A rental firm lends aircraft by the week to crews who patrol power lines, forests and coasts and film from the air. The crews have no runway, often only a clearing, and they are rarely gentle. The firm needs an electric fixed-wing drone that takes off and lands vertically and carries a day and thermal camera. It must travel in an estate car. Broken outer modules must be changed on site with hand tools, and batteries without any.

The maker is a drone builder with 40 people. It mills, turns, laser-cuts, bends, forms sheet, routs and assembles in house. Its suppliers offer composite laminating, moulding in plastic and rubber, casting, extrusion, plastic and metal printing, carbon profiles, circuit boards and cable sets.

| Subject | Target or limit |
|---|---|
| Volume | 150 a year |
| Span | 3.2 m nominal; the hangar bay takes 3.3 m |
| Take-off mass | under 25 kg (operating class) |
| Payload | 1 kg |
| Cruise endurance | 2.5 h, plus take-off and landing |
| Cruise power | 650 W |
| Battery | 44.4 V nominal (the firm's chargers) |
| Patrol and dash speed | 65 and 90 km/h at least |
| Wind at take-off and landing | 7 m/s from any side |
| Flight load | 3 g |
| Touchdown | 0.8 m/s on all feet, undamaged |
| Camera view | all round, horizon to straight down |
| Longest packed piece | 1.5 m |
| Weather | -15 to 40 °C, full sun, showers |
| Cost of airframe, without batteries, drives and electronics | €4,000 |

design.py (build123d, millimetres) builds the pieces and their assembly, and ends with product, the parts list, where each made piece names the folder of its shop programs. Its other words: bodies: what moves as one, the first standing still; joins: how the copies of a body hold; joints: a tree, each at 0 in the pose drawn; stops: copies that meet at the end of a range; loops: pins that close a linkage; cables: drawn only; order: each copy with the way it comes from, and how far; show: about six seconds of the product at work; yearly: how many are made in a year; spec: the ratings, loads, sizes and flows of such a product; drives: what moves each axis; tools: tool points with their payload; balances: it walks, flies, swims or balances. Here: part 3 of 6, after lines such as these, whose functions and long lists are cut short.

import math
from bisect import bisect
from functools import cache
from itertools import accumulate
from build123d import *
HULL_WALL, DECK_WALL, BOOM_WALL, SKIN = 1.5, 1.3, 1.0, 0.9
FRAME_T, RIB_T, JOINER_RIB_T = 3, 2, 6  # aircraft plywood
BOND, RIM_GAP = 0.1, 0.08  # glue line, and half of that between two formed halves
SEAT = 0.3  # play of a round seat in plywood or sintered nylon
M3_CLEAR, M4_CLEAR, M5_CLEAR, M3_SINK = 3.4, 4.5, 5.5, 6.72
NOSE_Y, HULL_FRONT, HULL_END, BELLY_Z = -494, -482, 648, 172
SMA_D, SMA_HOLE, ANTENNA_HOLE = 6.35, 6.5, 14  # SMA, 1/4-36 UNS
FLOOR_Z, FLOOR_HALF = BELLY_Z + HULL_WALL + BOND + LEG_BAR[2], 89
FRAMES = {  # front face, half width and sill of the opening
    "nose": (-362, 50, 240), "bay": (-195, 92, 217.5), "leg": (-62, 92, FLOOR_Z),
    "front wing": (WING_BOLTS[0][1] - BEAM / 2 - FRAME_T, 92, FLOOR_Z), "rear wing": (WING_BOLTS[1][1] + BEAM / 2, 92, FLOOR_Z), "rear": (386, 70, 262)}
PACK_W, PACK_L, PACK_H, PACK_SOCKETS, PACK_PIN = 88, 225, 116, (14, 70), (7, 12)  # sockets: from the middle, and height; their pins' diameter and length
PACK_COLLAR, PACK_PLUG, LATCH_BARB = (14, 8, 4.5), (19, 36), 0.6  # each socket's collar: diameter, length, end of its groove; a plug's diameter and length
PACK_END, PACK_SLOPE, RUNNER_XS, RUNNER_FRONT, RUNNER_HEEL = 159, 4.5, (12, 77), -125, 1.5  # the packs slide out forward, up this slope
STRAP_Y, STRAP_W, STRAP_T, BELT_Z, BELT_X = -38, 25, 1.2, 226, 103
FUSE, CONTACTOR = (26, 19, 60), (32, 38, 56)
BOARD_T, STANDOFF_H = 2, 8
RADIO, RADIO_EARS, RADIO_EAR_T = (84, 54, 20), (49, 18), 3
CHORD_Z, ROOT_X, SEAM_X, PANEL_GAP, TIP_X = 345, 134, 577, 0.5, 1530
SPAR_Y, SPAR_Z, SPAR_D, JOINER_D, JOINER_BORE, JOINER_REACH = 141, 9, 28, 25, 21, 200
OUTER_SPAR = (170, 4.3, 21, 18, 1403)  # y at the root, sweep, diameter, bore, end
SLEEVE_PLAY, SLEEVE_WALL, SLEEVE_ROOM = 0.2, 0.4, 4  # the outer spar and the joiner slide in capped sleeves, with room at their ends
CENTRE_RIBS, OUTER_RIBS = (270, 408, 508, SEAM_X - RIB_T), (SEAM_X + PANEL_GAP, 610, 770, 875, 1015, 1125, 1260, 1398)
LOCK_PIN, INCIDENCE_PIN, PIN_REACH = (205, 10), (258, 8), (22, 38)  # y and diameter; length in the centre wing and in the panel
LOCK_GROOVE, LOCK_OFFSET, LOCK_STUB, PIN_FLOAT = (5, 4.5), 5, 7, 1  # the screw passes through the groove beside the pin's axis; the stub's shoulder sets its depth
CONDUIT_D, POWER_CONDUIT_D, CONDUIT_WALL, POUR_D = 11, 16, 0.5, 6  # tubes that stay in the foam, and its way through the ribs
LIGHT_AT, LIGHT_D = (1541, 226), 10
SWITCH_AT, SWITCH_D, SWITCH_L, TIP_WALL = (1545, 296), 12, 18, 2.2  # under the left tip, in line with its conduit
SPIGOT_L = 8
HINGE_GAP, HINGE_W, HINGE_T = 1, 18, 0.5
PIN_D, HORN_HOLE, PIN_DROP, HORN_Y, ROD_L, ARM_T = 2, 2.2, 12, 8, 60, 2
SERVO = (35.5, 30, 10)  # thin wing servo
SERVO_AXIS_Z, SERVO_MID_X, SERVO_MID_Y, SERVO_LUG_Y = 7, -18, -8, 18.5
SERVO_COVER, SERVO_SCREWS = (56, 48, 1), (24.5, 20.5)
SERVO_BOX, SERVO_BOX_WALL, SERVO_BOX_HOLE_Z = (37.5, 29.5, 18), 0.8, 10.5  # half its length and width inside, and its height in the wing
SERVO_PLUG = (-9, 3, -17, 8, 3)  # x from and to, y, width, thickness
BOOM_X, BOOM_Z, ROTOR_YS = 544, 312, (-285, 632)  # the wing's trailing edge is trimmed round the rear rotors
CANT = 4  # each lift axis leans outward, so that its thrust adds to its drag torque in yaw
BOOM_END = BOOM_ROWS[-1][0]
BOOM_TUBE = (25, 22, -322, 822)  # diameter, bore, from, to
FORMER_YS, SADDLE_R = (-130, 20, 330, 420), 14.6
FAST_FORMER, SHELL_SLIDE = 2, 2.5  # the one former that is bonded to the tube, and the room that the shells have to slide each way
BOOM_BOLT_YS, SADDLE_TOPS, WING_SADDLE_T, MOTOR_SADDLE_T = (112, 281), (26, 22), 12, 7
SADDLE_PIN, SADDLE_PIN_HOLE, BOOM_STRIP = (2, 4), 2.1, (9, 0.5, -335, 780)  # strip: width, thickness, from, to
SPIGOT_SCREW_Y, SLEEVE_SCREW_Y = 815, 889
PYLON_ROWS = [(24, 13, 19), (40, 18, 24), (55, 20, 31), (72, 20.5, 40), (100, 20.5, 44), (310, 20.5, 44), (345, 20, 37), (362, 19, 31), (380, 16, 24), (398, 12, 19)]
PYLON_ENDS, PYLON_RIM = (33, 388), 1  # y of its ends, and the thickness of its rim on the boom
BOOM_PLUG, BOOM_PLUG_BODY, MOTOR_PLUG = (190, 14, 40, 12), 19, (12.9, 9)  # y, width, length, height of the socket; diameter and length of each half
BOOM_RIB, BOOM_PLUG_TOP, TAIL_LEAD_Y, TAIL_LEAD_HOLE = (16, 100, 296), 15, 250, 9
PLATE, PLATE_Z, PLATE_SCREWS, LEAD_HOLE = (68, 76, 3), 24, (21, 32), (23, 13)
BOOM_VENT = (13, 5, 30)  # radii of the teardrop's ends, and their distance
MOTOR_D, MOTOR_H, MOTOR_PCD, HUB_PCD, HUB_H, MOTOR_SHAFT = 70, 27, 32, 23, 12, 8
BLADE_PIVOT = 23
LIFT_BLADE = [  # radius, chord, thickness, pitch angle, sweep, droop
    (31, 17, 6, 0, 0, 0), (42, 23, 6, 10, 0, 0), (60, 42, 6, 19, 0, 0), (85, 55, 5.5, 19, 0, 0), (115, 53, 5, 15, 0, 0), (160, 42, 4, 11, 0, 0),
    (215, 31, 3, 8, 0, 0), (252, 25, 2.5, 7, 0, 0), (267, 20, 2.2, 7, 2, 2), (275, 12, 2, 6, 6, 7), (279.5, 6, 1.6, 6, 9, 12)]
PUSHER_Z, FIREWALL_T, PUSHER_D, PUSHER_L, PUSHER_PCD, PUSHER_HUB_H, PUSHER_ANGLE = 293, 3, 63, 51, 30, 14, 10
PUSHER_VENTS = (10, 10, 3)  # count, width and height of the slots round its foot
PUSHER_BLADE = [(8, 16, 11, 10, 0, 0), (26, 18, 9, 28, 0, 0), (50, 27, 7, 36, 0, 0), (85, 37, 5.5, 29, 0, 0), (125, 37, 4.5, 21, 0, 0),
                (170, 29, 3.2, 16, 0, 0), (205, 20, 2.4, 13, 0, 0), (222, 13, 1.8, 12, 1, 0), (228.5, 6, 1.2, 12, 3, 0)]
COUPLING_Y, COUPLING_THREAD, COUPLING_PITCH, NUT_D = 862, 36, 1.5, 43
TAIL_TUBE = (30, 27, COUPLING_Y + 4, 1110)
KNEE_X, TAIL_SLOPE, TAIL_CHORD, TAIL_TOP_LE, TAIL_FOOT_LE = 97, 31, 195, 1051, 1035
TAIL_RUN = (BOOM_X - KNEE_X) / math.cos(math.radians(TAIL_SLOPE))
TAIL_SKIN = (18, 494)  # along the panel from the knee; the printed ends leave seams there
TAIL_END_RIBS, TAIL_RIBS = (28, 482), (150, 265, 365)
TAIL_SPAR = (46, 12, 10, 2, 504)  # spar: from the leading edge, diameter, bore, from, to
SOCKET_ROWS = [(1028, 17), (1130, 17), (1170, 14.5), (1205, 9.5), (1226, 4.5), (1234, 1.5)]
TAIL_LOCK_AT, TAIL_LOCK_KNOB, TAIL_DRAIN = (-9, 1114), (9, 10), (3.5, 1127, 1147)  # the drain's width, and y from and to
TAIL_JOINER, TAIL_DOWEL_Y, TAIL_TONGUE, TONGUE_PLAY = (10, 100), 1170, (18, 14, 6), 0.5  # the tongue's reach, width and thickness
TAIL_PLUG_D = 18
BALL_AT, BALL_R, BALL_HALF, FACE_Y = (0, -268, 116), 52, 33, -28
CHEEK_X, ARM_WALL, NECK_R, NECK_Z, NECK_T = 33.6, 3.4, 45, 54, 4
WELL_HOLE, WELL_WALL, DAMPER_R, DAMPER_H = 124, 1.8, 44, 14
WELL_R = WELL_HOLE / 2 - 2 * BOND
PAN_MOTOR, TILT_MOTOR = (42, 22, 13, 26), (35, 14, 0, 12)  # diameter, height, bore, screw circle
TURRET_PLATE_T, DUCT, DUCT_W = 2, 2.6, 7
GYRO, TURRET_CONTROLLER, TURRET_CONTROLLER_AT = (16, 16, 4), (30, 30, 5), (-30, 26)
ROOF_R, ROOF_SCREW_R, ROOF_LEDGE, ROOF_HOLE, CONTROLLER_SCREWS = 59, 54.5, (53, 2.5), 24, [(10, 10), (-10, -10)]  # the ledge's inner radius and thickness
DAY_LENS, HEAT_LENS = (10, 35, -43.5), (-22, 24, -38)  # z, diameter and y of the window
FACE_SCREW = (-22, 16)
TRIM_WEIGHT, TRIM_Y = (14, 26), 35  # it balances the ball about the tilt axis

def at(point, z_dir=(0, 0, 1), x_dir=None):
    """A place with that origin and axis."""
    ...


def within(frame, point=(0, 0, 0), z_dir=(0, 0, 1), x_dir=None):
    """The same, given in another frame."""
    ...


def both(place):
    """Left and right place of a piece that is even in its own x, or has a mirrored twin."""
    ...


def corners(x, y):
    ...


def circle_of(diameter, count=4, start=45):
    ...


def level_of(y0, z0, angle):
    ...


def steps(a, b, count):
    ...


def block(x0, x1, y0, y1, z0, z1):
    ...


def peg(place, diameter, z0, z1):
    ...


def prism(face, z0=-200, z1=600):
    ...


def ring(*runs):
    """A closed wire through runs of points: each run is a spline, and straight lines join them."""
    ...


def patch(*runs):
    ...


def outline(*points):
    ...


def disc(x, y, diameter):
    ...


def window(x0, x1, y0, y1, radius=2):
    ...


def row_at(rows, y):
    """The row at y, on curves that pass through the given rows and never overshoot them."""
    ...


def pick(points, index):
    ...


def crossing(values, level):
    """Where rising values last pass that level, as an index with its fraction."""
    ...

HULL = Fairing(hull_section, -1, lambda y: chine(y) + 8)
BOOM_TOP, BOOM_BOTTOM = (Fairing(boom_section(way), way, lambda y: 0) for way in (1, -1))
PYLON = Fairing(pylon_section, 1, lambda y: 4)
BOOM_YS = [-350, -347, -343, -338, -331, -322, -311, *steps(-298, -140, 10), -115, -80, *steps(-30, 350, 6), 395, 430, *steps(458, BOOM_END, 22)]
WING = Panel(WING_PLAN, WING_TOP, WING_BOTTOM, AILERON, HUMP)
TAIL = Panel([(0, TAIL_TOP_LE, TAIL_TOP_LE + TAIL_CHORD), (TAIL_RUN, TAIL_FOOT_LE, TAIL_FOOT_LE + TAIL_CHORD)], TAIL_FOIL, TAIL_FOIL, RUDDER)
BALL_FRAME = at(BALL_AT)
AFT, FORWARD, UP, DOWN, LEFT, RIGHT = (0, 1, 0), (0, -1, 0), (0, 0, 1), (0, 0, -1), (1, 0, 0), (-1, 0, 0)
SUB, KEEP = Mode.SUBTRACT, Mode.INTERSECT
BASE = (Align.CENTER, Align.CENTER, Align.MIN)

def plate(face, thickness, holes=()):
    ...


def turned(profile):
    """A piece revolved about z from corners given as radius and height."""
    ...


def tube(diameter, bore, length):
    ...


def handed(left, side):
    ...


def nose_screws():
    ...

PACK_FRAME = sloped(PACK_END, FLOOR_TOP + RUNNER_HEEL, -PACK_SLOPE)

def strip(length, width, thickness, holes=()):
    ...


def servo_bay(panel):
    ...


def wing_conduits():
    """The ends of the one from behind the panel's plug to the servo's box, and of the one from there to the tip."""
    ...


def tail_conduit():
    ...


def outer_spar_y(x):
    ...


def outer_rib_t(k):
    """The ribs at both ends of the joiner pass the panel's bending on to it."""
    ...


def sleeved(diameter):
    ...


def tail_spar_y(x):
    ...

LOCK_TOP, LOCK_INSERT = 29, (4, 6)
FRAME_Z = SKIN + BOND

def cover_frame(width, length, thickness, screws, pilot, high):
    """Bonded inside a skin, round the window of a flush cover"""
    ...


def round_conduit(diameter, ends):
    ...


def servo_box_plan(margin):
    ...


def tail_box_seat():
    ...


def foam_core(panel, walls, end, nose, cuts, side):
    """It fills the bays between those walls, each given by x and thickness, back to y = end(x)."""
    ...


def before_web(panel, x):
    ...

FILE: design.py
def make_wing_foam(side):
    walls, cap = [(x, outer_rib_t(k)) for k, x in enumerate(OUTER_RIBS)][1:] + [(TIP_X - SPIGOT_L, 0)], SLEEVE_ROOM + SLEEVE_WALL + BOND
    span = lambda y, diameter, end: peg(at((0, y, SPAR_Z), LEFT), diameter + 2 * BOND, 0, SEAM_X + end)
    cuts = [peg(outer_spar_place(), sleeved(OUTER_SPAR[2]) + 2 * BOND, 0, OUTER_SPAR_L + cap), span(SPAR_Y, sleeved(JOINER_D), JOINER_REACH + cap),
            span(LOCK_PIN[0], LOCK_STUB, PIN_REACH[1] + BOND), span(*INCIDENCE_PIN, PIN_REACH[1] + BOND), *(round_conduit(CONDUIT_D, ends) for ends in wing_conduits()),
            prism(servo_box_plan(SERVO_BOX_WALL + BOND), -5, SERVO_BOX[2] + SERVO_BOX_WALL + BOND).moved(servo_bay(WING).location)]
    return foam_core(WING, walls, lambda x: before_web(WING, x) if x > OUTER_RIBS[3] else WING.edges(x)[1] - 25, 25, cuts, side)


OUTER_SPAR_L = OUTER_SPAR[4] - SEAM_X
SLEEVE_START = OUTER_RIBS[1] + RIB_T + BOND - SEAM_X  # along spar and joiner
SPAR_SLEEVE_L, JOINER_SLEEVE_L = OUTER_SPAR_L - SLEEVE_START, JOINER_REACH - SLEEVE_START


def outer_spar_place():
    return at((SEAM_X + 1.5, outer_spar_y(SEAM_X + 1.5), SPAR_Z), (1, math.tan(math.radians(OUTER_SPAR[1])), 0))


def make_tail_foam(side):
    cuts = [peg(tail_spar_place(), TAIL_SPAR[1] + 2 * BOND, 0, TAIL_SPAR_L), round_conduit(CONDUIT_D, tail_conduit()), prism(servo_box_plan(SERVO_BOX_WALL + BOND), -20, 20).moved(tail_box_seat().location)]
    return foam_core(TAIL, [(x, RIB_T) for x in sorted(TAIL_END_RIBS + TAIL_RIBS)], lambda x: before_web(TAIL, x), 25, cuts, side)


# ---------------------------------------------------------------- control surfaces and linkages
def flap_seat(panel):
    """A control surface lies with its top face on this place, and its z points down."""
    return within(panel.hinge_seat(1), z_dir=DOWN, x_dir=LEFT)


def flap_faces(panel):
    """In the surface's own frame: its plan, its underside, and the bevel that lets it swing down."""
    seat, (x0, x1, _, _, _, throw) = flap_seat(panel), panel.flap
    top = lambda x, y: seat.to_local_coords(Vector(x, y, panel.height(x, y, 1)))
    xs = (x0 + 1.5, x1 - 1.5)
    plan = outline(*((top(x, panel.hinge_y(x)).X, -HINGE_GAP / 2) for x in xs), *((p.X, p.Y) for p in (top(x, panel.edges(x)[1] - 0.1) for x in xs[::-1])))
    under = Plane(seat.location.inverse() * panel.hinge_seat(-1).location)
    bevel = math.radians(throw + 1) + math.atan(panel.foils[1][2])
    return plan, under, at((0, -HINGE_GAP / 2, 0.6), (0, -math.cos(bevel), -math.sin(bevel)))


def make_flap(panel, side):
    plan, under, bevel = flap_faces(panel)
    with BuildPart() as part:
        add(prism(plan, 0, 25))
        split(bisect_by=under)
        split(bisect_by=bevel)
    return handed(part.part, side)


def strip_span(panel):
    xs = sorted(v.X for v in flap_faces(panel)[0].vertices())
    return xs[1] + 3, xs[2] - 3


def make_hinge_strip(panel):
    x0, x1 = strip_span(panel)
    return plate(window((x0 - x1) / 2, (x1 - x0) / 2, -HINGE_W / 2, HINGE_W / 2, 1), HINGE_T)


def make_horn():
    with BuildPart() as part:
        add(block(-6, 6, HORN_Y, HORN_Y + 22, -1.6, -BOND))
        with BuildSketch(Plane.YZ):
            Polygon((HORN_Y + 1, -1), (HORN_Y - 2.4, 0.8 - PIN_DROP), (HORN_Y + 2, -1.6 - PIN_DROP), (HORN_Y + 18, -1), align=None)
            with Locations((HORN_Y, -PIN_DROP)):
                Circle(2.8)
                Circle(HORN_HOLE / 2, mode=SUB)
        extrude(amount=ARM_T / 2, both=True)
    return part.part


def make_servo_frame():
    width, length, _ = SERVO_COVER
    pad = SERVO_AXIS_Z + 1
    with BuildPart() as part:
        add(cover_frame(width, length, 1.6, SERVO_SCREWS, 1.7, 6))
        for s in (1, -1):
            y = s * SERVO_LUG_Y
            add([block(-5, 5, *sorted((y - s * 3, s * (length / 2 + 1))), pad, pad + 3), block(-5, 5, *sorted((s * (length / 2 - 1.8), s * (length / 2 + 1))), FRAME_Z + 1, pad)])
            add(peg(at((0, y, 0)), 5.5, pad, pad + 4.8))
            add(peg(at((0, y, 0)), 1.7, 0, 20), mode=SUB)
    return part.part


def make_servo_cover():
    width, length, thick = SERVO_COVER
    holes = [disc(x, y, 2.4) for x, y in corners(*SERVO_SCREWS)] + [window(-SERVO_MID_X - 1.8, -SERVO_MID_X + 1.8, -SERVO_MID_Y - 10.5, -SERVO_MID_Y + 10.5, 1.2)]
    return plate(window(-width / 2, width / 2, -length / 2, length / 2, 3), thick, holes)


def make_servo_case():
    """Its origin lies on the output's axis, x, in the middle of the arm."""
    tall, length, thick = SERVO
    with BuildPart() as part:
        add(block(-4 - tall, -4, SERVO_MID_Y - length / 2, SERVO_MID_Y + length / 2, -thick / 2, thick / 2))
        fillet(part.edges().filter_by(Axis.X), 1)
        add(block(SERVO_MID_X - 4, SERVO_MID_X + 4, SERVO_MID_Y - SERVO_LUG_Y - 2.8, SERVO_MID_Y + SERVO_LUG_Y + 2.8, -1, 1))
        add([peg(at((0, 0, 0), LEFT), 6.05, -12, 0), *(peg(at((SERVO_MID_X, SERVO_MID_Y + s * SERVO_LUG_Y, 0)), 2.4, -2, 2) for s in (1, -1))], mode=SUB)
        add(make_servo_plug(), mode=SUB)
    return part.part


def make_servo_plug():
    x0, x1, y, width, thick = SERVO_PLUG
    return block(x0, x1, y - width / 2, y + width / 2, -thick / 2, thick / 2)


def make_servo_output():
    """The 25-tooth spline with its arm."""
    reach = SERVO_AXIS_Z + PIN_DROP
    with BuildPart() as part:
        with BuildSketch(Plane.YZ):
            Circle(4.4)
            Polygon((-4, -1), (-2.6, -reach), (2.6, -reach), (4, -1), align=None)
            with Locations((0, -reach)):
                Circle(2.6)
                Circle(PIN_D / 2 + 0.03, mode=SUB)
        extrude(amount=ARM_T / 2, both=True)
        add([peg(at((0, 0, 0), LEFT), d, a, b) for d, a, b in ((6, -11.95, 0), (8.8, -3.9, 0), (5, 0, 2.6))])
    return part.part


def make_pushrod():
    """An M2.5 rod with two clevises, along y from one pin to the other."""
    with BuildPart() as part:
        with BuildSketch(Plane.YZ):
            with Locations((6, 0), (ROD_L - 6, 0)):
                SlotCenterToCenter(12, 4.6)
            with Locations((0, 0), (ROD_L, 0)):
                Circle(PIN_D / 2 - 0.01, mode=SUB)
        extrude(amount=3, both=True)
        add(peg(at((0, 0, 0), AFT), 2.5, 12, ROD_L - 12))
        add([block(-ARM_T / 2 - 0.2, ARM_T / 2 + 0.2, y - 8, y + 8, -5, 5) for y in (0, ROD_L)], mode=SUB)
    return part.part

# ---------------------------------------------------------------- tail ends
def tail_spar_place():
    x0, x1 = TAIL_SPAR[3:]
    return at((x0, tail_spar_y(x0), 0), (x1 - x0, tail_spar_y(x1) - tail_spar_y(x0), 0))


TAIL_SPAR_L = TAIL_SPAR[4] - TAIL_SPAR[3]
TAIL_JOINER_Y = TAIL_TOP_LE + TAIL_SPAR[0]
TAIL_LOCK_TOP, TAIL_LOCK_L = 12.5, 20


def tail_plug_in(x0, x1, depth, short):
    return Solid.make_loft([TAIL.loop(x, depth, TAIL.edges(x)[1] - short) for x in (x0, x1)], True)


def make_tail_top(side):
    """Half of the flat top, with the knee. Its frame is level, at the top's middle. The lock screw passes through the left half's tongue, whose play leaves all bending to the joiner."""
    slope, x0 = Pos(KNEE_X, 0, 0) * Rot(0, TAIL_SLOPE, 0), TAIL_SKIN[0]

    def body(start, stop, depth, short):
        loop = lambda x: TAIL.loop(x, depth, TAIL.edges(x)[1] - short)
        return Solid.make_loft([loop(0).moved(Pos(start, 0, 0)), loop(0).moved(Pos(KNEE_X, 0, 0) * Rot(0, TAIL_SLOPE / 2, 0)), loop(stop).moved(slope)], True)

    (x, y), (reach, width, thick) = TAIL_LOCK_AT, TAIL_TONGUE
    bands = [block(-1, 200, TAIL_JOINER_Y - 9, TAIL_JOINER_Y + 11, -60, 30), block(-1, 18, TAIL_DOWEL_Y - 5, TAIL_DOWEL_Y + 5, -30, 30), block(-1, reach + 3, TAIL_JOINER_Y, y + width / 2 + 3, -30, 30)]
    lock = at((side * x, y, 0))
    with BuildPart() as part:
        add(body(BOND, x0, 0, 0))
        add(tail_plug_in(x0, x0 + SPIGOT_L, SKIN + BOND, 40).moved(slope))
        add(body(2, x0 - 2, 1.3, 24).cut(*bands), mode=SUB)
        add(tail_plug_in(x0 - 4, x0 + SPIGOT_L + 1, 2.2, 44).moved(slope).cut(bands[0]), mode=SUB)
        if side > 0:
            add(block(-reach, 1, y - width / 2, y + width / 2, -thick / 2, thick / 2))
            chamfer(part.faces().sort_by(Axis.X)[0].edges(), 1)
        else:
            add(peg(lock, 10, 0, TAIL_LOCK_TOP))
            add([block(-1, reach + TONGUE_PLAY, y - width / 2 - TONGUE_PLAY, y + width / 2 + TONGUE_PLAY, -thick / 2 - TONGUE_PLAY, thick / 2 + TONGUE_PLAY), block(-1, *TAIL_DRAIN, -20, -5),
                 peg(lock, LOCK_INSERT[0] + 1, TAIL_LOCK_TOP - LOCK_INSERT[1] - 1, TAIL_LOCK_TOP)], mode=SUB)
        add(peg(lock, M4_CLEAR, TAIL_LOCK_TOP - TAIL_LOCK_L - 1, TAIL_LOCK_TOP), mode=SUB)
        add([peg(tail_spar_place(), TAIL_SPAR[1] + SEAT, -0.5, 40).moved(slope), peg(at((0, TAIL_JOINER_Y, 0), LEFT), TAIL_JOINER[0] + SEAT, -1, TAIL_JOINER[1] / 2 + 0.5),
             peg(at((0, TAIL_DOWEL_Y, 0), LEFT), 4 + SEAT, -1, 15.5)], mode=SUB)
    return handed(part.part, side)


def make_tail_lock_screw():
    radius, high = TAIL_LOCK_KNOB[0] / 2, TAIL_LOCK_KNOB[1]
    return turned([(0, -TAIL_LOCK_L), (1.5, -TAIL_LOCK_L), (2, 0.5 - TAIL_LOCK_L), (2, 0), (radius, 0), (radius, 2), (radius - 1, 3), (radius - 1, 4), (radius, 5), (radius, high - 0.5), (radius - 0.5, high), (0, high)])


TAIL_LEAD = 1122  # where the servo's lead leaves the socket


def make_tail_socket(side):
    """The fairing on the tail tube, with the stub of the panel. Its frame is the panel's."""
    x1, axis = TAIL_SKIN[1], at((TAIL_RUN, 0, 0), AFT, UP)
    bore = (TAIL_TUBE[0] + SEAT) / 2
    with BuildPart() as fairing:
        with BuildSketch(Plane.XZ):
            add(patch([(0, SOCKET_ROWS[0][0])], [SOCKET_ROWS[0][::-1]], [(row_at(SOCKET_ROWS, y)[0], y) for y in steps(SOCKET_ROWS[1][0], SOCKET_ROWS[-1][0], 10)], [(0, SOCKET_ROWS[-1][0])]))
        revolve(axis=Axis.Z)
    room = turned([(0, 1020), (bore + 0.7, 1020), (bore + 0.7, SOCKET_ROWS[0][0]), (bore, SOCKET_ROWS[0][0] + 0.7), (bore, TAIL_TUBE[3]), (13.5, TAIL_TUBE[3]), (13.5, 1150), (6, 1205), (0, 1205)])
    with BuildPart() as part:
        add(fairing.part.moved(axis.location))
        add([tail_plug_in(x1, TAIL_RUN - 1, 0, 0), tail_plug_in(x1 - SPIGOT_L, x1, SKIN + BOND, 40)])
        add([room.moved(axis.location), peg(tail_spar_place(), TAIL_SPAR[1] + SEAT, 400, TAIL_SPAR_L + 0.5), prism(window(TAIL_LEAD - 9, TAIL_LEAD + 14, -4.5, 4.5, 3), 480, TAIL_RUN).moved(Plane.YZ.location)], mode=SUB)
        add([prism(window(a, b, -h, h, 2), 480, x1 + 8).moved(Plane.YZ.location) for a, b, h in ((1048, 1072, 6), (1091, 1109, 6.5), (1140, 1166, 3.2))], mode=SUB)
    return handed(part.part, side)


# ---------------------------------------------------------------- booms
def teardrop(y):
    big, small, run = BOOM_VENT
    turn = math.asin((big - small) / run)
    c, s, y0, y1 = math.cos(turn), math.sin(turn), y + run / 2 - 6, y - run / 2 - 6
    a, b, d, e = (big * c, y0 - big * s), (-big * c, y0 - big * s), (-small * c, y1 - small * s), (small * c, y1 - small * s)
    return Face(Wire([Edge.make_three_point_arc(a, (0, y0 + big), b), Edge.make_line(b, d), Edge.make_three_point_arc(d, (0, y1 - small), e), Edge.make_line(e, a)]))


def boom_cuts(way):
    if way < 0:
        return [teardrop(y) for y in ROTOR_YS]
    half, reach = PLATE_SCREWS[0] + 6.5, PLATE_SCREWS[1] + MOTOR_SADDLE_T / 2 + SHELL_SLIDE
    return [window(-half - 4, half + 4, y - 26, y + 26).fuse(window(-half, half, y - reach, y + reach)).clean().face() for y in ROTOR_YS] + [window(-15, 15, BOOM_BOLT_YS[0] - 10, BOOM_BOLT_YS[1] + 10, 6)]


def boom_room(way, level):
    return (BOOM_TOP if way > 0 else BOOM_BOTTOM).solid([BOOM_YS[0] + BOOM_WALL, *BOOM_YS[1:-1], BOOM_END + 3], BOOM_WALL, lambda y: -way * level)


def make_boom_shell(way):
    with BuildPart() as part:
        add((BOOM_TOP if way > 0 else BOOM_BOTTOM).solid(BOOM_YS, 0, lambda y: -way))
        add(boom_room(way, 2), mode=SUB)
        add(block(-60, 60, BOOM_YS[0] - 1, BOOM_END + 1, *sorted((way * RIM_GAP, way * 40))), mode=KEEP)
        add([prism(face) for face in boom_cuts(way)], mode=SUB)
    return part.part


def pylon_rim(y):
    """The half width at which the pylon stands the thickness of its rim off its glue line on the boom."""
    zs = steps(PYLON.rim(y) + 4, BOOM_TOP.point(y, 0).Z + PYLON_RIM / 2, 50)
    flank = [PYLON.point(y, z=z).X for z in zs]
    return pick(flank, crossing([x - BOOM_TOP.point(y, z=z, depth=-2 * BOND - PYLON_RIM).X for x, z in zip(flank, zs)], 0))


def make_pylon(side):
    """Its rim is cut square to the boom, and the glue's fillet fairs it in before painting."""
    xs = (BOOM_X - 28, BOOM_X + 28)
    wing = WING.room(xs, -1, -0.4, 40, 0, lambda x: WING.edges(x)[1] + 20).moved(Pos(-BOOM_X, 0, CHORD_Z - BOOM_Z))
    ys = [*steps(PYLON_ROWS[0][0], 104, 8), 130, 170, 215, 260, 290, *steps(308, PYLON_ROWS[-1][0], 9)]
    with BuildPart() as part:
        add(PYLON.solid(ys))
        add(BOOM_TOP.wedge([PYLON_ENDS[0], 36, 40, *ys[2:-2], PYLON_ENDS[1]], pylon_rim, -2 * BOND - PYLON_RIM), mode=KEEP)
        add(BOOM_TOP.solid((10, 410), -2 * BOND), mode=SUB)
        add(wing, mode=SUB)
        add(prism(window(-16.5, 16.5, 80, 326, 8)), mode=SUB)
    return handed(part.part, side)


def make_boom_former():
    """Bonded to the shells. All but one slide on the waxed tube. The notches pass the seam's strips and three phase wires"""
    top, bottom = ([(p.X, p.Z) for p in surface.arch(0, BOOM_WALL + BOND, None, 8)] for surface in (BOOM_TOP, BOOM_BOTTOM))
    notches = window(-30, 30, -7.5, 7.5).cut(disc(0, 0, 2 * SADDLE_R)).faces()
    return plate(patch(top, [top[-1], *bottom[-2:0:-1], top[0]]), RIB_T, [disc(0, 0, BOOM_TUBE[0] + SEAT), *notches])


def make_boom_strip():
    """A bendy strip, bonded half into the lower shell; the upper shell closes over it"""
    width, thick, y0, y1 = BOOM_STRIP

    def section(y):
        inside = lambda z, depth: min(surface.point(y, z=surface.way * max(abs(z), 0.01), depth=depth).X for surface in (BOOM_TOP, BOOM_BOTTOM))
        zs = steps(-width / 2, width / 2, 4)
        return ring(*([(inside(z, BOOM_WALL + BOND + depth), y, z)] for depth, run in ((0, zs), (thick, zs[::-1])) for z in run))

    with BuildPart() as part:
        add(Solid.make_loft([section(y) for y in [y0, *(y for y in BOOM_YS if y0 + 3 < y < y1 - 3), y1]]))
    return part.part


BOOM_PLUG_Z = CHORD_Z + BOOM_PLUG_TOP - BOOM_PLUG[3] - BOND


def make_plug_seat():
    """It holds the boom's plug on the tube, so that the boom itself pushes it home and draws it out"""
    width, floor = BOOM_PLUG[1], BOOM_PLUG_Z - BOOM_Z - BOOM_PLUG_BODY
    with BuildPart() as part:
        add(block(-width / 2 - 2.5, width / 2 + 2.5, -16, 16, 7, floor + 5))
        add([peg(at((0, 0, 0), AFT), BOOM_TUBE[0] + SEAT, -20, 20), block(-(width + SEAT) / 2, (width + SEAT) / 2, -20, 20, floor, 40)], mode=SUB)
    return part.part


def saddle_outline(half, top, ear):
    with BuildSketch() as sketch:
        Circle(SADDLE_R)
        Polygon((half, top), (-half, top), (-half, top - ear), (-11, 5), (11, 5), (half, top - ear), align=None)
        fillet([v for v in sketch.vertices() if abs(math.hypot(v.X, v.Y) - SADDLE_R) < 0.01 and v.Y > 1], 4.5)
    return sketch.face()


MOTOR_SADDLE, WING_SADDLES = (PLATE_SCREWS[0] + 4, PLATE_Z, 9), [(8, top, 6) for top in SADDLE_TOPS]
MOTOR_SADDLE_YS = [y + s * PLATE_SCREWS[1] for y in ROTOR_YS for s in (-1, 1)]
SADDLE_YS = [*MOTOR_SADDLE_YS, *BOOM_BOLT_YS]


def pin_ways(cant):
    """From the tube's axis to a saddle's pin holes. A canted saddle is turned round for the other boom, and has one on each side."""
    way = Vector(math.cos(math.radians(cant)), math.sin(math.radians(cant)), 0)
    return [-way, way] if cant else [-way]


def saddle(sizes, thick, xs, thread, depth, cant=0):
    """Tapped from above, and bonded on the boom's tube, where a level pin sets its place and cant"""
    with BuildPart() as part:
        add(plate(saddle_outline(*sizes), thick, [disc(0, 0, BOOM_TUBE[0] + BOND)]))
        add([peg(at((x, sizes[1], thick / 2), AFT), thread, -depth, 1) for x in xs], mode=SUB)
        add([peg(at((0, 0, thick / 2), way), SADDLE_PIN_HOLE, 0, SADDLE_R + 1) for way in pin_ways(cant)], mode=SUB)
    return part.part


def make_motor_saddle():
    return saddle(MOTOR_SADDLE, MOTOR_SADDLE_T, (PLATE_SCREWS[0], -PLATE_SCREWS[0]), 3, 13, CANT)


def make_wing_saddle(k):
    return saddle(WING_SADDLES[k], WING_SADDLE_T, (0,), 5, SADDLE_TOPS[k] - 9)


def make_motor_plate():
    holes = [disc(x, y, M3_CLEAR) for x, y in corners(*PLATE_SCREWS)] + [disc(x, y, M4_CLEAR) for x, y in circle_of(MOTOR_PCD)]
    holes += [disc(0, 0, 16), *(disc(s * LEAD_HOLE[0], 0, LEAD_HOLE[1]) for s in (1, -1))]
    return plate(window(-PLATE[0] / 2, PLATE[0] / 2, -PLATE[1] / 2, PLATE[1] / 2, 11), PLATE[2], holes)


def make_boom_tube():
    diameter, bore, y0, y1 = BOOM_TUBE
    with BuildPart() as part:
        add(tube(diameter, bore, y1 - y0))
        add(peg(at((0, 0, TAIL_LEAD_Y - y0), (0, -1, 0)), TAIL_LEAD_HOLE, 5, 20), mode=SUB)
        add([peg(at((0, 0, y - y0), RIGHT), SADDLE_PIN_HOLE, 5, 20) for y in SADDLE_YS] + [peg(at((0, 0, SPIGOT_SCREW_Y - y0), LEFT), 3.2, -20, 20)], mode=SUB)
    return part.part


# The tail coupling runs along its own z, aft, from the face where spigot and sleeve meet.
SPIGOT_FRONT, PILOT_D, PILOT_L, FLANGE_D, FLANGE_T, THREAD_L = -74, 26, 22, 34, 4, 14
SPIGOT_OUTSIDE = [(15, SPIGOT_FRONT), (15.5, SPIGOT_FRONT + 0.5), (15.5, BOOM_END - COUPLING_Y + SHELL_SLIDE), (16.5, BOOM_END - COUPLING_Y + SHELL_SLIDE), (16.5, -THREAD_L - 1.5),
                  (COUPLING_THREAD / 2, -THREAD_L), (COUPLING_THREAD / 2, -1.5), (16.5, 0)]
SLEEVE_SEAT, SLEEVE_END, SLEEVE_BORE = TAIL_TUBE[1] - BOND, 40, TAIL_PLUG_D + 3
NUT_FRONT, NUT_END, NUT_RELIEF, COLLAR_CORD = -12, FLANGE_T + 5, 5, 1.6
LEAD_IN_L, LEAD_IN_ANGLE = 1.6, 18  # on the flange's rear edge, for the O-ring (ISO 3601-2)
NUT_CORE, RING_GROOVE_D, RING_GROOVE_END = 34.4, 36.6, FLANGE_T - LEAD_IN_L  # the thread's relief is the ring's groove


SPIGOT_R, SPIGOT_SCREW_Z, SLEEVE_SCREW_Z = SPIGOT_OUTSIDE[3][0], SPIGOT_SCREW_Y - COUPLING_Y, SLEEVE_SCREW_Y - COUPLING_Y


def make_boom_spigot():
    """Bonded on the boom's tube, and pinned by two screws."""
    seat, stop, neck = (BOOM_TUBE[0] + BOND) / 2, BOOM_TUBE[3] - COUPLING_Y, (TAIL_PLUG_D + BOND) / 2
    with BuildPart() as part:
        add(turned([*SPIGOT_OUTSIDE, (PILOT_D / 2 + 0.5, 0), (PILOT_D / 2, -0.5), (PILOT_D / 2, -PILOT_L - 1), (neck, -PILOT_L - 1), (neck, stop), (seat, stop), (seat, SPIGOT_FRONT + 0.5), (seat + 0.5, SPIGOT_FRONT)]))
        add(peg(at((0, 0, SPIGOT_SCREW_Z), LEFT), 3, -20, 20), mode=SUB)
    return part.part


def make_tail_sleeve():
    """Bonded in the tail's tube, and pinned by two screws, whose heads keep the loose collar near. The collar's ring rides up the cone on its flange."""
    pilot, seat, bore, flange = PILOT_D / 2 - 0.04, SLEEVE_SEAT / 2, SLEEVE_BORE / 2, FLANGE_D / 2
    lead_in = [(flange, FLANGE_T - LEAD_IN_L), (flange - LEAD_IN_L * math.tan(math.radians(LEAD_IN_ANGLE)), FLANGE_T)]
    with BuildPart() as part:
        add(turned([(bore, -PILOT_L), (pilot - 0.8, -PILOT_L), (pilot, 0.8 - PILOT_L), (pilot, 0), (flange, 0), *lead_in, (seat, FLANGE_T),
                    (seat, SLEEVE_END - 0.8), (seat - 0.8, SLEEVE_END), (bore, SLEEVE_END)]))
        add(peg(at((0, 0, SLEEVE_SCREW_Z), LEFT), 3, -20, 20), mode=SUB)
    return part.part


def make_tail_tube():
    diameter, bore, y0, y1 = TAIL_TUBE
    with BuildPart() as part:
        add(tube(diameter, bore, y1 - y0))
        add(peg(at((0, 0, SLEEVE_SCREW_Y - y0), LEFT), 3.2, -20, 20), mode=SUB)
    return part.part


def make_collar_ring():
    """Greased with silicone, and squeezed between the sleeve's flange and the collar's groove, it keeps the collar from shaking loose"""
    with BuildPart() as part:
        Torus((FLANGE_D + COLLAR_CORD) / 2, COLLAR_CORD / 2)
    return part.part


def make_tail_collar():
    """The land behind its groove pushes the ring over the flange's lead-in, and keeps it on the full diameter."""
    outside, thread, lip_bore = NUT_D / 2, COUPLING_THREAD / 2, TAIL_TUBE[0] / 2 + 0.2
    return turned([(thread, NUT_FRONT), (outside - 1.5, NUT_FRONT), (outside, NUT_FRONT + 1.5), (outside, NUT_END - 3), (outside - 3, NUT_END), (lip_bore, NUT_END), (lip_bore, FLANGE_T),
                   (NUT_CORE / 2, FLANGE_T), (NUT_CORE / 2, RING_GROOVE_END), (RING_GROOVE_D / 2, RING_GROOVE_END), (RING_GROOVE_D / 2, FLANGE_T - NUT_RELIEF), (thread, FLANGE_T - NUT_RELIEF)])


# ---------------------------------------------------------------- motors and propellers, as bought
def outrunner_foot(diameter, high, pcd, stack):
    """The foot with its tapped holes, and the tube that carries the stator and both ball bearings."""
    with BuildPart() as part:
        add(turned([(7, 0), (diameter / 2 - 4, 0), (diameter / 2 - 3, 3), (diameter / 2 - 1, stack[0] - 1.5), (diameter / 2 - 3, stack[0] - 1.5), (diameter / 2 - 5, 6), (11, 6), (11, stack[1]), (8, stack[1]), (8, 2), (7, 2)]))
        add([peg(at((x, y, 0)), 4, 0, 6) for x, y in circle_of(pcd)], mode=SUB)
        add([peg(at((s * (diameter / 2 - 12), 0, 0)), 10, 0, 6) for s in (1, -1)], mode=SUB)
    return part.part


def outrunner_stator(diameter, stack, teeth):
    """Laminations and coils"""
    radius, pitch = diameter / 2 - 4.5, math.pi * (diameter - 9) / teeth
    with BuildPart() as part:
        with BuildSketch(Plane.XY.offset(stack[0] + 1)):
            Circle(radius)
            Circle(11, mode=SUB)
            with PolarLocations(radius - 4, teeth):
                Rectangle(11, pitch / 5, mode=SUB)
        extrude(amount=stack[1] - stack[0] - 1)
    return part.part


def outrunner_bell(diameter, high, stack, poles):
    """The bell with its magnets and shaft."""
    radius, shaft = diameter / 2, MOTOR_SHAFT / 2
    with BuildPart() as part:
        add(turned([(0, 0.6), (5.5, 0.6), (5.5, 1.9), (shaft, 1.9), (shaft, stack[1] + 0.05), (5.5, stack[1] + 0.05), (5.5, stack[1] + 0.6), (radius - 2, stack[1] + 0.6), (radius - 2, stack[0] - 1), (radius, stack[0] - 1),
                    (radius, high - 3.5), (radius - 2, high - 2), (16, high), (0, high)]))
        with BuildSketch(Plane.XY.offset(stack[0] + 1)):
            with PolarLocations(radius - 2.8, poles):
                Rectangle(2.2, math.pi * (diameter - 8) / poles * 0.75)
        extrude(amount=stack[1] - stack[0] - 1)
    return part.part


LIFT_STACK, PUSHER_STACK = (10, 21), (11, 42)


def make_lift_foot():
    return outrunner_foot(MOTOR_D, MOTOR_H, MOTOR_PCD, LIFT_STACK)


def make_lift_stator():
    return outrunner_stator(MOTOR_D, LIFT_STACK, 24)


def make_lift_bell():
    with BuildPart() as part:
        add(outrunner_bell(MOTOR_D, MOTOR_H, LIFT_STACK, 28))
        add([peg(at((0, s * HUB_PCD / 2, 0)), 3, LIFT_STACK[1], MOTOR_H) for s in (1, -1)], mode=SUB)
    return part.part


def make_motor_bearing():
    return tube(16, MOTOR_SHAFT + 0.04, 5)


def make_pusher_foot():
    count, width, high = PUSHER_VENTS
    with BuildPart() as part:
        add(outrunner_foot(PUSHER_D - 4, PUSHER_L, PUSHER_PCD, PUSHER_STACK))
        with PolarLocations(PUSHER_D / 2 - 3, count, 180 / count), Locations((0, 0, PUSHER_STACK[0] - 3 - high / 2)):
            Box(9, width, high, mode=SUB)
    return part.part


def make_pusher_stator():
    return outrunner_stator(PUSHER_D, PUSHER_STACK, 12)


def make_pusher_bell():
    with BuildPart() as part:
        add(outrunner_bell(PUSHER_D, PUSHER_L - 3, PUSHER_STACK, 14))
        add([peg(Plane.XY, 26, PUSHER_L - 4, PUSHER_L), peg(Plane.XY, MOTOR_SHAFT, PUSHER_L, PUSHER_L + PUSHER_HUB_H + 13)])
        add([peg(at((x, y, 0)), 9, PUSHER_STACK[1] + 0.3, PUSHER_L) for x, y in circle_of(42, 6)], mode=SUB)
    return part.part


def blade(rows, z, hand):
    """A blade along x. With hand 1 it lifts when it turns anticlockwise about z."""
    sections = []
    for u in steps(0, math.pi, 23):
        radius = rows[0][0] + (rows[-1][0] - rows[0][0]) * (1 - math.cos(u) * 0.7 + (2 * u / math.pi - 1) * 0.3) / 2
        chord, thick, pitch, sweep, droop = row_at(rows, radius)
        turn = complex(math.cos(math.radians(pitch)), math.sin(math.radians(pitch)))
        points = [complex(chord * (math.cos(t) / 2 - 0.1) - sweep, thick / 2 * math.sin(t) * (1 + 0.35 * math.cos(t))) * turn for t in steps(0, 2 * math.pi, 12)[:-1]]
        sections.append(Wire([Edge.make_spline([Vector(radius, hand * p.real, z - droop + p.imag) for p in points], periodic=True, parameters=list(range(13)))]))
    return Solid.make_loft(sections)


def make_lift_blade(hand):
    with BuildPart() as part:
        add(blade(LIFT_BLADE, HUB_H / 2, hand))
        with BuildSketch(Plane.XY.offset(2.5)):
            SlotCenterPoint((BLADE_PIVOT + 2, 0), (BLADE_PIVOT, 0), 19)
            with Locations((BLADE_PIVOT, 0)):
                Circle(2, mode=SUB)
        extrude(amount=HUB_H - 5)
    return part.part


def make_lift_hub():
    """Two plates and the bolts on which the blades fold."""
    with BuildPart() as part:
        with BuildSketch(Plane.XY, Plane.XY.offset(HUB_H - 2.5)):
            Ellipse(BLADE_PIVOT + 9, 17)
        extrude(amount=2.5)
        add(block(-11, 11, -15, 15, 2.5, HUB_H - 2.5))
        for s in (1, -1):
            add([peg(at((s * BLADE_PIVOT, 0, 0)), 4, 1, HUB_H), peg(at((s * BLADE_PIVOT, 0, 0)), 8, HUB_H, HUB_H + 2)])
            add(peg(at((0, s * HUB_PCD / 2, 0)), 3.2, 0, HUB_H), mode=SUB)
        add(peg(Plane.XY, 10, 0, HUB_H), mode=SUB)
    return part.part


def make_pusher_propeller():
    """It turns anticlockwise about z, and draws toward the motor."""
    one = blade(PUSHER_BLADE, PUSHER_HUB_H / 2, -1).rotate(Axis((0, 0, PUSHER_HUB_H / 2), LEFT), 180)
    with BuildPart() as part:
        Cylinder(15, PUSHER_HUB_H, align=BASE)
        add([one, one.rotate(Axis.Z, 180)])
        add(peg(Plane.XY, MOTOR_SHAFT + 0.05, -1, PUSHER_HUB_H + 1), mode=SUB)
    return part.part


# ---------------------------------------------------------------- camera turret: frames at the ball's centre
PAN_Z = NECK_Z + NECK_T
TURRET_PLATE_Z = PAN_Z + PAN_MOTOR[1]
DAMPER_Z = TURRET_PLATE_Z + TURRET_PLATE_T
WELL_TOP, WELL_ROOF = DAMPER_Z + DAMPER_H, 2
DAMPER_SPOTS, ROOF_SCREWS = circle_of(2 * DAMPER_R, 4, 0), circle_of(2 * ROOF_SCREW_R, 4, 0)
CHEEK_OUT, TILT_FLOOR = CHEEK_X + ARM_WALL, CHEEK_X - TILT_MOTOR[1]
TILT_AXIS = at((0, 0, 0), LEFT, AFT)
AXLE_D, AXLE_SEAT, BEARING_D, BEARING_W = 10, 12.5, 19, 5  # bearing 6800
BEARING_PLAY = 0.03  # both rings are set with retaining compound
STRUT_D, STRUT_ELBOW = 6.5, (100, 222)  # x and z; the highest struts bend round the packs' way out


def make_turret_well():
    """The well in the belly, with struts to the screws in the flanks, and a rebate for its roof."""
    x, y, z = BALL_AT
    top = z + WELL_TOP + WELL_ROOF
    with BuildPart() as part:
        add(peg(at((x, y, 0)), 2 * WELL_R, BELLY_Z - 10, top))
        add(HULL.solid(steps(y - 70, y + 70, 7)), mode=KEEP)
        for place in nose_screws():
            boss = place.offset(-HULL_WALL - 8).origin
            out = Vector(boss.X - x, boss.Y - y, 0).normalized()
            root = Vector(x, y, min(boss.Z, top - 6)) + out * (WELL_R - 7)
            elbows = [Vector(math.copysign(STRUT_ELBOW[0], boss.X), boss.Y, STRUT_ELBOW[1])] * (boss.Z > STRUT_ELBOW[1] + 10)
            add([peg(place, 9, -HULL_WALL - 13, -HULL_WALL - 0.25), *(Solid.make_sphere(STRUT_D / 2 + 1).moved(Pos(elbow)) for elbow in elbows)])
            add([peg(at(a, b - a), STRUT_D, 0, (b - a).length) for a, b in zip([root, *elbows], [*elbows, boss])])
        add([peg(place, 2.2, -11, 0) for place in nose_screws()], mode=SUB)
        seat, bosses = BALL_FRAME.offset(WELL_TOP), [within(BALL_FRAME, (*spot, WELL_TOP)) for spot in ROOF_SCREWS]
        add([peg(seat, 2 * (WELL_R - WELL_WALL), -100, -ROOF_LEDGE[1]), peg(seat, 2 * ROOF_LEDGE[0], -100, 0), peg(seat, 2 * ROOF_R + SEAT, 0, 50)], mode=SUB)
        add([solid for boss in bosses for solid in (peg(boss, 7, -8, 0), peg(boss.shift_origin(boss.origin + (boss.origin - seat.origin) * 0.06), 6, -8, 0))])
        add([peg(boss, 2.2, -9, 0) for boss in bosses], mode=SUB)
    return part.part


def make_well_roof():
    """It carries the turret, and is the controller's sink: 0.02 m2 in the outside air of the well and in the bay, which 6 W warm by 30 K at rest"""
    x, y = TURRET_CONTROLLER_AT
    holes = [disc(*spot, M3_CLEAR) for spot in DAMPER_SPOTS + [(x + dx, y + dy) for dx, dy in CONTROLLER_SCREWS]] + [disc(*spot, 3.2) for spot in ROOF_SCREWS]
    return plate(disc(0, 0, 2 * ROOF_R), WELL_ROOF, [disc(0, 0, ROOF_HOLE), *holes])


def make_turret_controller():
    """Its case is screwed down on heat-conducting paste."""
    with BuildPart() as part:
        add(make_case(*TURRET_CONTROLLER))
        add([peg(at((x, y, 0)), 3, 0, 4) for x, y in CONTROLLER_SCREWS], mode=SUB)
    return part.part


def make_turret_plate():
    holes = [disc(x, y, M3_CLEAR) for x, y in DAMPER_SPOTS] + [disc(x, y, 2.8) for x, y in circle_of(PAN_MOTOR[3])] + [disc(x, y, 22) for x, y in circle_of(70)]
    return plate(disc(0, 0, 2 * DAMPER_R + 16), TURRET_PLATE_T, [disc(0, 0, PAN_MOTOR[2]), *holes])


def make_yoke():
    with BuildPart() as part:
        add(turned([(5, NECK_Z), (NECK_R - 1.5, NECK_Z), (NECK_R, NECK_Z + 1.5), (NECK_R, PAN_Z + 14), (NECK_R - 1.5, PAN_Z + 14), (NECK_R - 1.5, PAN_Z), (5, PAN_Z)]))
        with BuildSketch(Plane.YZ.offset(CHEEK_X), Plane.YZ.offset(-CHEEK_OUT)):
            Circle(38)
            Polygon((-31, 22), (31, 22), (23, NECK_Z + 1), (-23, NECK_Z + 1), align=None)
        extrude(amount=ARM_WALL)
        add([block(*sorted((s * CHEEK_OUT, s * (CHEEK_OUT + 1.4))), -DUCT_W / 2 - 2, DUCT_W / 2 + 2, 37, NECK_Z) for s in (1, -1)])
        add([peg(at((x, y, 0)), 2.8, NECK_Z, PAN_Z) for x, y in circle_of(PAN_MOTOR[3])], mode=SUB)
        add([peg(within(TILT_AXIS, (a, b, 0)), 2.8, CHEEK_X, CHEEK_OUT) for a, b in circle_of(2 * TILT_MOTOR[3])], mode=SUB)
        add(peg(TILT_AXIS, AXLE_SEAT + SEAT, -CHEEK_OUT, -CHEEK_X), mode=SUB)
        add(peg(TILT_AXIS, 6, CHEEK_X, CHEEK_OUT), mode=SUB)
        with BuildSketch(Plane.XZ):  # the leads' channel
            add(window(-CHEEK_OUT, CHEEK_OUT, 14, PAN_Z + 3, 2))
            add(window(DUCT - CHEEK_OUT, CHEEK_OUT - DUCT, 0, PAN_Z - DUCT, 5), mode=SUB)
        extrude(amount=DUCT_W / 2, both=True, mode=SUB)
    return part.part


def make_cheek_cap():
    with BuildPart() as part:
        Sphere(BALL_R)
        Sphere(BALL_R - 1.6, mode=SUB)
        split(bisect_by=Plane.XY.offset(CHEEK_OUT))
    return part.part


def face_screws():
    y, z = FACE_SCREW
    return [p for s in (1, -1) for p in both(at((BALL_HALF - 1.9, y, s * z), LEFT))]


def ball_slice(radius, half):
    with BuildPart() as part:
        Sphere(radius, rotation=(0, 90, 0))
        add(block(-half, half, -60, 60, -60, 60), mode=KEEP)
    return part.part


def make_ball_body():
    cup = TILT_MOTOR[0] + 2
    with BuildPart() as part:
        add(ball_slice(BALL_R, BALL_HALF))
        add(ball_slice(BALL_R - 1.8, BALL_HALF - 3), mode=SUB)
        add([peg(TILT_AXIS, cup + 3.6, TILT_FLOOR - 2, BALL_HALF), peg(TILT_AXIS, BEARING_D + 6, -BALL_HALF, -BALL_HALF + BEARING_W + 1.5)])
        split(bisect_by=at((0, FACE_Y, 0), AFT))
        add([peg(TILT_AXIS, cup, TILT_FLOOR, 40), peg(TILT_AXIS, BEARING_D + BEARING_PLAY, -40, BEARING_W - BALL_HALF), peg(TILT_AXIS, BEARING_D - 2, -40, 0)], mode=SUB)
        add([peg(within(TILT_AXIS, (a, b, 0)), 2.8, 0, 30) for a, b in circle_of(TILT_MOTOR[3])], mode=SUB)
        add([peg(p, d, z, 3) for p in face_screws() for d, z in ((2.5, -3), (4.6, 0))], mode=SUB)
    return part.part


def lens_axis(lens):
    return at((0, lens[2], lens[0]), AFT)


def make_ball_face():
    y, z = FACE_SCREW
    with BuildPart() as part:
        add(ball_slice(BALL_R, BALL_HALF))
        split(bisect_by=at((0, FACE_Y, 0), FORWARD))
        add([block(*sorted((s * 23, s * (BALL_HALF - 3.1))), FACE_Y - 1, y + 3, t * z - 3, t * z + 3) for s in (1, -1) for t in (1, -1)])
        add([peg(p, 1.7, -9, 0) for p in face_screws()], mode=SUB)
        for lens in (DAY_LENS, HEAT_LENS):
            add([peg(lens_axis(lens), lens[1] + SEAT, -20, 2), peg(lens_axis(lens), lens[1] - 3 + SEAT, 0, 30)], mode=SUB)
    return part.part


def make_camera(lens, width, back):
    with BuildPart() as part:
        add([peg(Plane.XY, lens[1] - 3, 3, FACE_Y - lens[2]), block(-width / 2, width / 2, -width / 2, width / 2, FACE_Y - lens[2], back - lens[2])])
    return part.part


def make_trim_weight():
    side, length = TRIM_WEIGHT
    with BuildPart() as part:
        Box(length, side, side)
    return part.part


def make_window(lens):
    return turned([(0, 0), (lens[1] / 2, 0), (lens[1] / 2, 2), (0, 2)])


def make_tilt_axle():
    """Hollow, for the cameras' leads; z runs inward from the outside of the yoke's arm"""
    shoulder, end = CHEEK_OUT - BALL_HALF, CHEEK_OUT - BALL_HALF + BEARING_W + 0.5
    journal = (AXLE_D - BEARING_PLAY) / 2
    return turned([(3, -2), (8, -2), (8, 0), (AXLE_SEAT / 2, 0), (AXLE_SEAT / 2, shoulder), (journal, shoulder), (journal, end - 0.4), (journal - 0.4, end), (3, end)])


def make_gimbal_rotor(sizes):
    """A direct-drive gimbal motor stands along z from its rotor's face."""
    diameter, high, bore, pcd = sizes
    with BuildPart() as part:
        add(turned([(bore / 2, 0), (diameter / 2, 0), (diameter / 2, high - 4.5), (diameter / 2 - 2.5, high - 4.5), (diameter / 2 - 2.5, 4), (bore / 2 + 2, 4), (bore / 2 + 2, high - 5), (bore / 2, high - 5)]))
        add([peg(at((x, y, 0)), 2.5, 0, 4) for x, y in circle_of(pcd)], mode=SUB)
    return part.part


def make_gimbal_stator(sizes, pcd):
    diameter, high, bore, _ = sizes
    with BuildPart() as part:
        add(turned([(bore / 2, high), (bore / 2, high - 4.95), (bore / 2 + 2.03, high - 4.95), (bore / 2 + 2.03, 5.5), (diameter / 2 - 3, 5.5), (diameter / 2 - 3, high - 4), (diameter / 2, high - 4), (diameter / 2, high)]))
        add([peg(at((x, y, 0)), 2.5, high - 5.5, high) for x, y in circle_of(pcd)], mode=SUB)
    return part.part


def make_grommet(hole, bore, length):
    """A flanged bush that lines a hole; z runs into the hole."""
    outside = (hole - BOND) / 2
    return turned([(bore / 2, -0.8), (outside + 1.5, -0.8), (outside + 1.5, 0), (outside, 0), (outside, length), (bore / 2, length)])


def make_slip_ring():
    return turned([(0, -12), (2.55, -12), (2.55, -16), (6.2, -16), (6.2, 0), (9, 0), (9, 2), (0, 2)])


def make_slip_ring_rotor():
    """Its collar is bonded in the pan rotor's hollow shaft."""
    collar = (PAN_MOTOR[2] - BOND) / 2
    return turned([(0, -19), (collar, -19), (collar, -16.1), (2.5, -16.1), (2.5, -12.1), (0, -12.1)])


def make_damper():
    return turned([(1.5, 0), (6, 0), (6, 2), (5, DAMPER_H / 2), (6, DAMPER_H - 2), (6, DAMPER_H), (1.5, DAMPER_H), (1.5, DAMPER_H - 6), (0, DAMPER_H - 6), (0, 6), (1.5, 6)])


# ---------------------------------------------------------------- electrics and other bought units
def make_case(width, length, high, holes=None):
    with BuildPart() as part:
        with BuildSketch():
            RectangleRounded(width, length, 2)
        extrude(amount=high)
        if holes:
            add([peg(at((x, y, 0)), 3, 0, 7) for x, y in corners(*holes)], mode=SUB)
    return part.part


def make_finned(width, length, high):
    with BuildPart() as part:
        add(make_case(width, length, high))
        add([block(x - 1.5, x + 1.5, -length, length, high - 5, high) for x in steps(6 - width / 2, width / 2 - 6, round(width / 6) - 2)], mode=SUB)
    return part.part


def make_radio():
    with BuildPart() as part:
        add(make_finned(*RADIO))
        add(strip(2 * RADIO_EARS[0] + 10, RADIO[1] - 6, RADIO_EAR_T, [disc(x, y, M4_CLEAR) for x, y in corners(*RADIO_EARS)]))
    return part.part


def make_board(sizes):
    width, length = sizes[:2]
    return plate(window(-width / 2, width / 2, -length / 2, length / 2, 3), BOARD_T, [disc(x, y, 3.2) for x, y in sizes[3]])

def make_battery_pack():
    """Its origin lies under its rear edge. The front has a webbing handle, and two sockets whose collars are grooved for the plugs' latches."""
    (x, z), (diameter, depth), (collar, proud, catch) = PACK_SOCKETS, PACK_PIN, PACK_COLLAR
    sockets = [at((s * x, -PACK_L, z), FORWARD) for s in (1, -1)]
    with BuildPart() as part:
        add(block(-PACK_W / 2, PACK_W / 2, -PACK_L, 0, 0, PACK_H))
        fillet(part.edges(), 4)
        with BuildSketch(Plane.XY.offset(PACK_H - 24)):
            add(window(-38, 38, -PACK_L - 22, 10 - PACK_L, 9))
            add(window(-36, 36, -PACK_L - 20, 8 - PACK_L, 7), mode=SUB)
        extrude(amount=18)
        add([peg(socket, d, z0, proud) for socket in sockets for d, z0 in ((collar - 2 * LATCH_BARB - 0.2, 0), (collar, catch))])
        add([peg(socket, diameter + 0.05, proud - depth - 1, proud) for socket in sockets], mode=SUB)
    return part.part


def make_pack_plug(fused=False):
    """A single-pole plug whose latch hooks behind the socket's collar until its tail is pressed. The fused one, a lead and a plain one put the packs in series."""
    (diameter, depth), (collar, proud, catch), (body, length) = PACK_PIN, PACK_COLLAR, PACK_PLUG
    barb, arm = collar / 2 - LATCH_BARB, body / 2 + 1.5
    with BuildPart() as part:
        add([make_case(*FUSE[:2], FUSE[2] - proud).moved(Pos(0, 0, proud)) if fused else peg(Plane.XY, body, proud, length), peg(Plane.XY, diameter, proud - depth, proud)])
        with BuildSketch(Plane.YZ):
            add(outline((barb, catch - 0.1), (barb, catch - 1), (barb + 1.5, 1), (arm + 1.2, 1), (arm + 1.2, length - 2), (arm, length - 2), (arm, 22), (body / 2 - 1, 22), (body / 2 - 1, 20), (arm, 20), (arm, catch - 0.1)))
        extrude(amount=2, both=True)
    return part.part


def make_strap():
    """Round both packs and the floor."""
    top, ys = level_of(*tuple(PACK_FRAME.offset(PACK_H).origin)[1:], -PACK_SLOPE), (STRAP_Y - STRAP_W / 2, STRAP_Y + STRAP_W / 2)

    def within_band(gap, y0, y1):
        return prism(outline((y0, FLOOR_Z - gap), (y1, FLOOR_Z - gap), (y1, top(y1) + gap), (y0, top(y0) + gap)), -FLOOR_HALF - gap, FLOOR_HALF + gap).moved(Plane.YZ.location)

    with BuildPart() as part:
        add(within_band(STRAP_T, *ys))
        add(within_band(0, ys[0] - 1, ys[1] + 1), mode=SUB)
    return part.part


def make_belt():
    """Sewn round one post of the leg frame and drawn through the other, it pulls the packs aft on their cushion, and closes by hook and loop."""
    (y, post, _), front = FRAMES["leg"], PACK_FRAME.from_local_coords((0, -PACK_L, 0))

    def section(z):
        face = front.Y + (z - front.Z) * math.tan(math.radians(PACK_SLOPE))
        left = [(FLOOR_HALF, face), (post - STRAP_T, y - 0.5), (post - STRAP_T, y + FRAME_T + STRAP_T), (BELT_X + STRAP_T, y + FRAME_T + STRAP_T), (BELT_X + STRAP_T, y - STRAP_T), (FLOOR_HALF + 0.5, face - STRAP_T)]
        return ring(*([(x, y, z)] for x, y in left + [(-x, y) for x, y in left[::-1]]))

    with BuildPart() as part:
        add(Solid.make_loft([section(BELT_Z + s * STRAP_W / 2) for s in (-1, 1)], True))
        add([block(*sorted((s * post, s * BELT_X)), y, y + FRAME_T, 0, 400) for s in (1, -1)], mode=SUB)
    return part.part


def make_plug(width, length, high, male, body=None):
    """One half of a keyed connector: the halves meet on z = 0."""
    with BuildPart() as part:
        with BuildSketch():
            RectangleRounded(width, length, 1)
        extrude(amount=-(body or high) if male else high)
        with BuildSketch():
            add(outline((2 - width / 2, 2 - length / 2), (width / 2 - 2, 2 - length / 2), (width / 2 - 2, length / 2 - 4), (width / 2 - 4, length / 2 - 2), (2 - width / 2, length / 2 - 2)))
        extrude(amount=high / 2, mode=Mode.ADD if male else SUB)
    return part.part


def make_motor_plug(male):
    """One half of a round three-pole connector. The male half ends on z = 0, flush with the motor's plate."""
    radius, length = MOTOR_PLUG[0] / 2, MOTOR_PLUG[1]
    if male:
        return turned([(0, -length - 6), (5, -length - 6), (5, -length), (radius, -length), (radius, 0), (0, 0)])
    return turned([(0, 1 - 2 * length), (radius, 1 - 2 * length), (radius, -length), (5.05, -length), (5.05, -length - 6.2), (0, -length - 6.2)])


def make_tail_plug(male):
    if male:
        return turned([(0, -6), (5.95, -6), (5.95, 0), (SLEEVE_BORE / 2 - 0.05, 0), (SLEEVE_BORE / 2 - 0.05, 16), (0, 16)])
    return turned([(0, -16), (TAIL_PLUG_D / 2, -16), (TAIL_PLUG_D / 2, 0), (6, 0), (6, -6.5), (0, -6.5)])


def make_sma_socket():
    return turned([(0, -9), (2.2, -9), (2.2, -5), (4.6, -5), (4.6, -2.5), (SMA_D / 2, -2.5), (SMA_D / 2, 7), (0, 7)])


def make_antenna(diameter, length, neck=0):
    root = [(SMA_D / 2, 0), (4.5, 0), (4.5, neck), (diameter / 2, neck)] if neck else [(SMA_D / 2, 0), (diameter / 2, 0)]
    return turned([*root, (diameter / 2 * 0.96, length - 1.5), (diameter / 2 * 0.96 - 1.5, length), (0, length), (0, 8), (SMA_D / 2, 8)])


def make_light():
    with BuildPart() as part:
        Sphere(LIGHT_D / 2)
        split(bisect_by=Plane.XY)
        add(peg(Plane.XY, LIGHT_D - 4, -4, 0))
    return part.part


def make_switch():
    return turned([(0, -SWITCH_L), (SWITCH_D / 2, -SWITCH_L), (SWITCH_D / 2, 0), (7.5, 0), (7.5, 1), (7, 1.5), (0, 1.5)])


def make_hinge_leaf(moving):
    """Half of a small butt hinge, its pin along x, 1.6 above the surface."""
    way, pin = (1 if moving else -1), at((0, 0, 1.6), LEFT)
    spans = [(-2.9, 2.9)] if moving else [(-9, -3), (3, 9)]
    with BuildPart() as part:
        add(block(-9, 9, *sorted((way * 1.8, way * 13)), 0, 0.8))
        add([s for a, b in spans for s in (peg(pin, 3.2, a, b), block(a, b, *sorted((0, way * 2)), 0, 0.8))])
        add(peg(pin, 1.55 if moving else 1.5, -4, 4), mode=SUB if moving else Mode.ADD)
        add([peg(at((x, way * 8, 0)), 2.4, -1, 2) for x in (-5, 5)], mode=SUB)
    return part.part


# ---------------------------------------------------------------- standard parts
HEADS = {"ISO4762": {3: (5.5, 3), 4: (7, 4), 5: (8.5, 5)}, "ISO7380": {2.5: (4.7, 1.4), 3: (5.7, 1.65), 4: (7.6, 2.2)}, "TAPPING": {2.2: (4.2, 1.8), 2.9: (5.5, 2.4)}}


@cache
def make_screw(name):
    kind, size = name.split()
    d, length = (float(v) for v in size.lstrip("M").split("x"))
    head, high = HEADS[kind][d]
    crown = [(head / 2, high * 0.9), (head * 0.45, high)] if kind == "ISO4762" else [(head / 2, high * 0.2), (head * 0.4, high * 0.65), (head * 0.25, high)]
    tip = [(d * 0.1, -length), (d / 2, d * 0.8 - length)] if kind == "TAPPING" else [(d * 0.38, -length), (d / 2, d * 0.12 - length)]
    with BuildPart() as part:
        add(turned([(0, -length), *tip, (d / 2, 0), (head / 2, 0), *crown, (0, high)]))
        with BuildSketch(Plane.XY.offset(high)):
            RegularPolygon(d * (0.4 if kind == "ISO4762" else 0.3), 6, major_radius=False)
        extrude(amount=-high * 0.55, mode=SUB)
    return part.part


def make_sunk_screw():
    with BuildPart() as part:
        add(turned([(0, -8), (1.2, -8), (1.5, -7.7), (1.5, 1.5 - M3_SINK / 2), (M3_SINK / 2, 0), (0, 0)]))
        with BuildSketch():
            RegularPolygon(1, 6, major_radius=False)
        extrude(amount=-1.3, mode=SUB)
    return part.part


STANDOFF_M = 3  # thread, major diameter
STANDOFF_AF = 5.5  # width across flats
STANDOFF_DEPTH = 4.0  # thread depth from each end; half of L where it runs right through
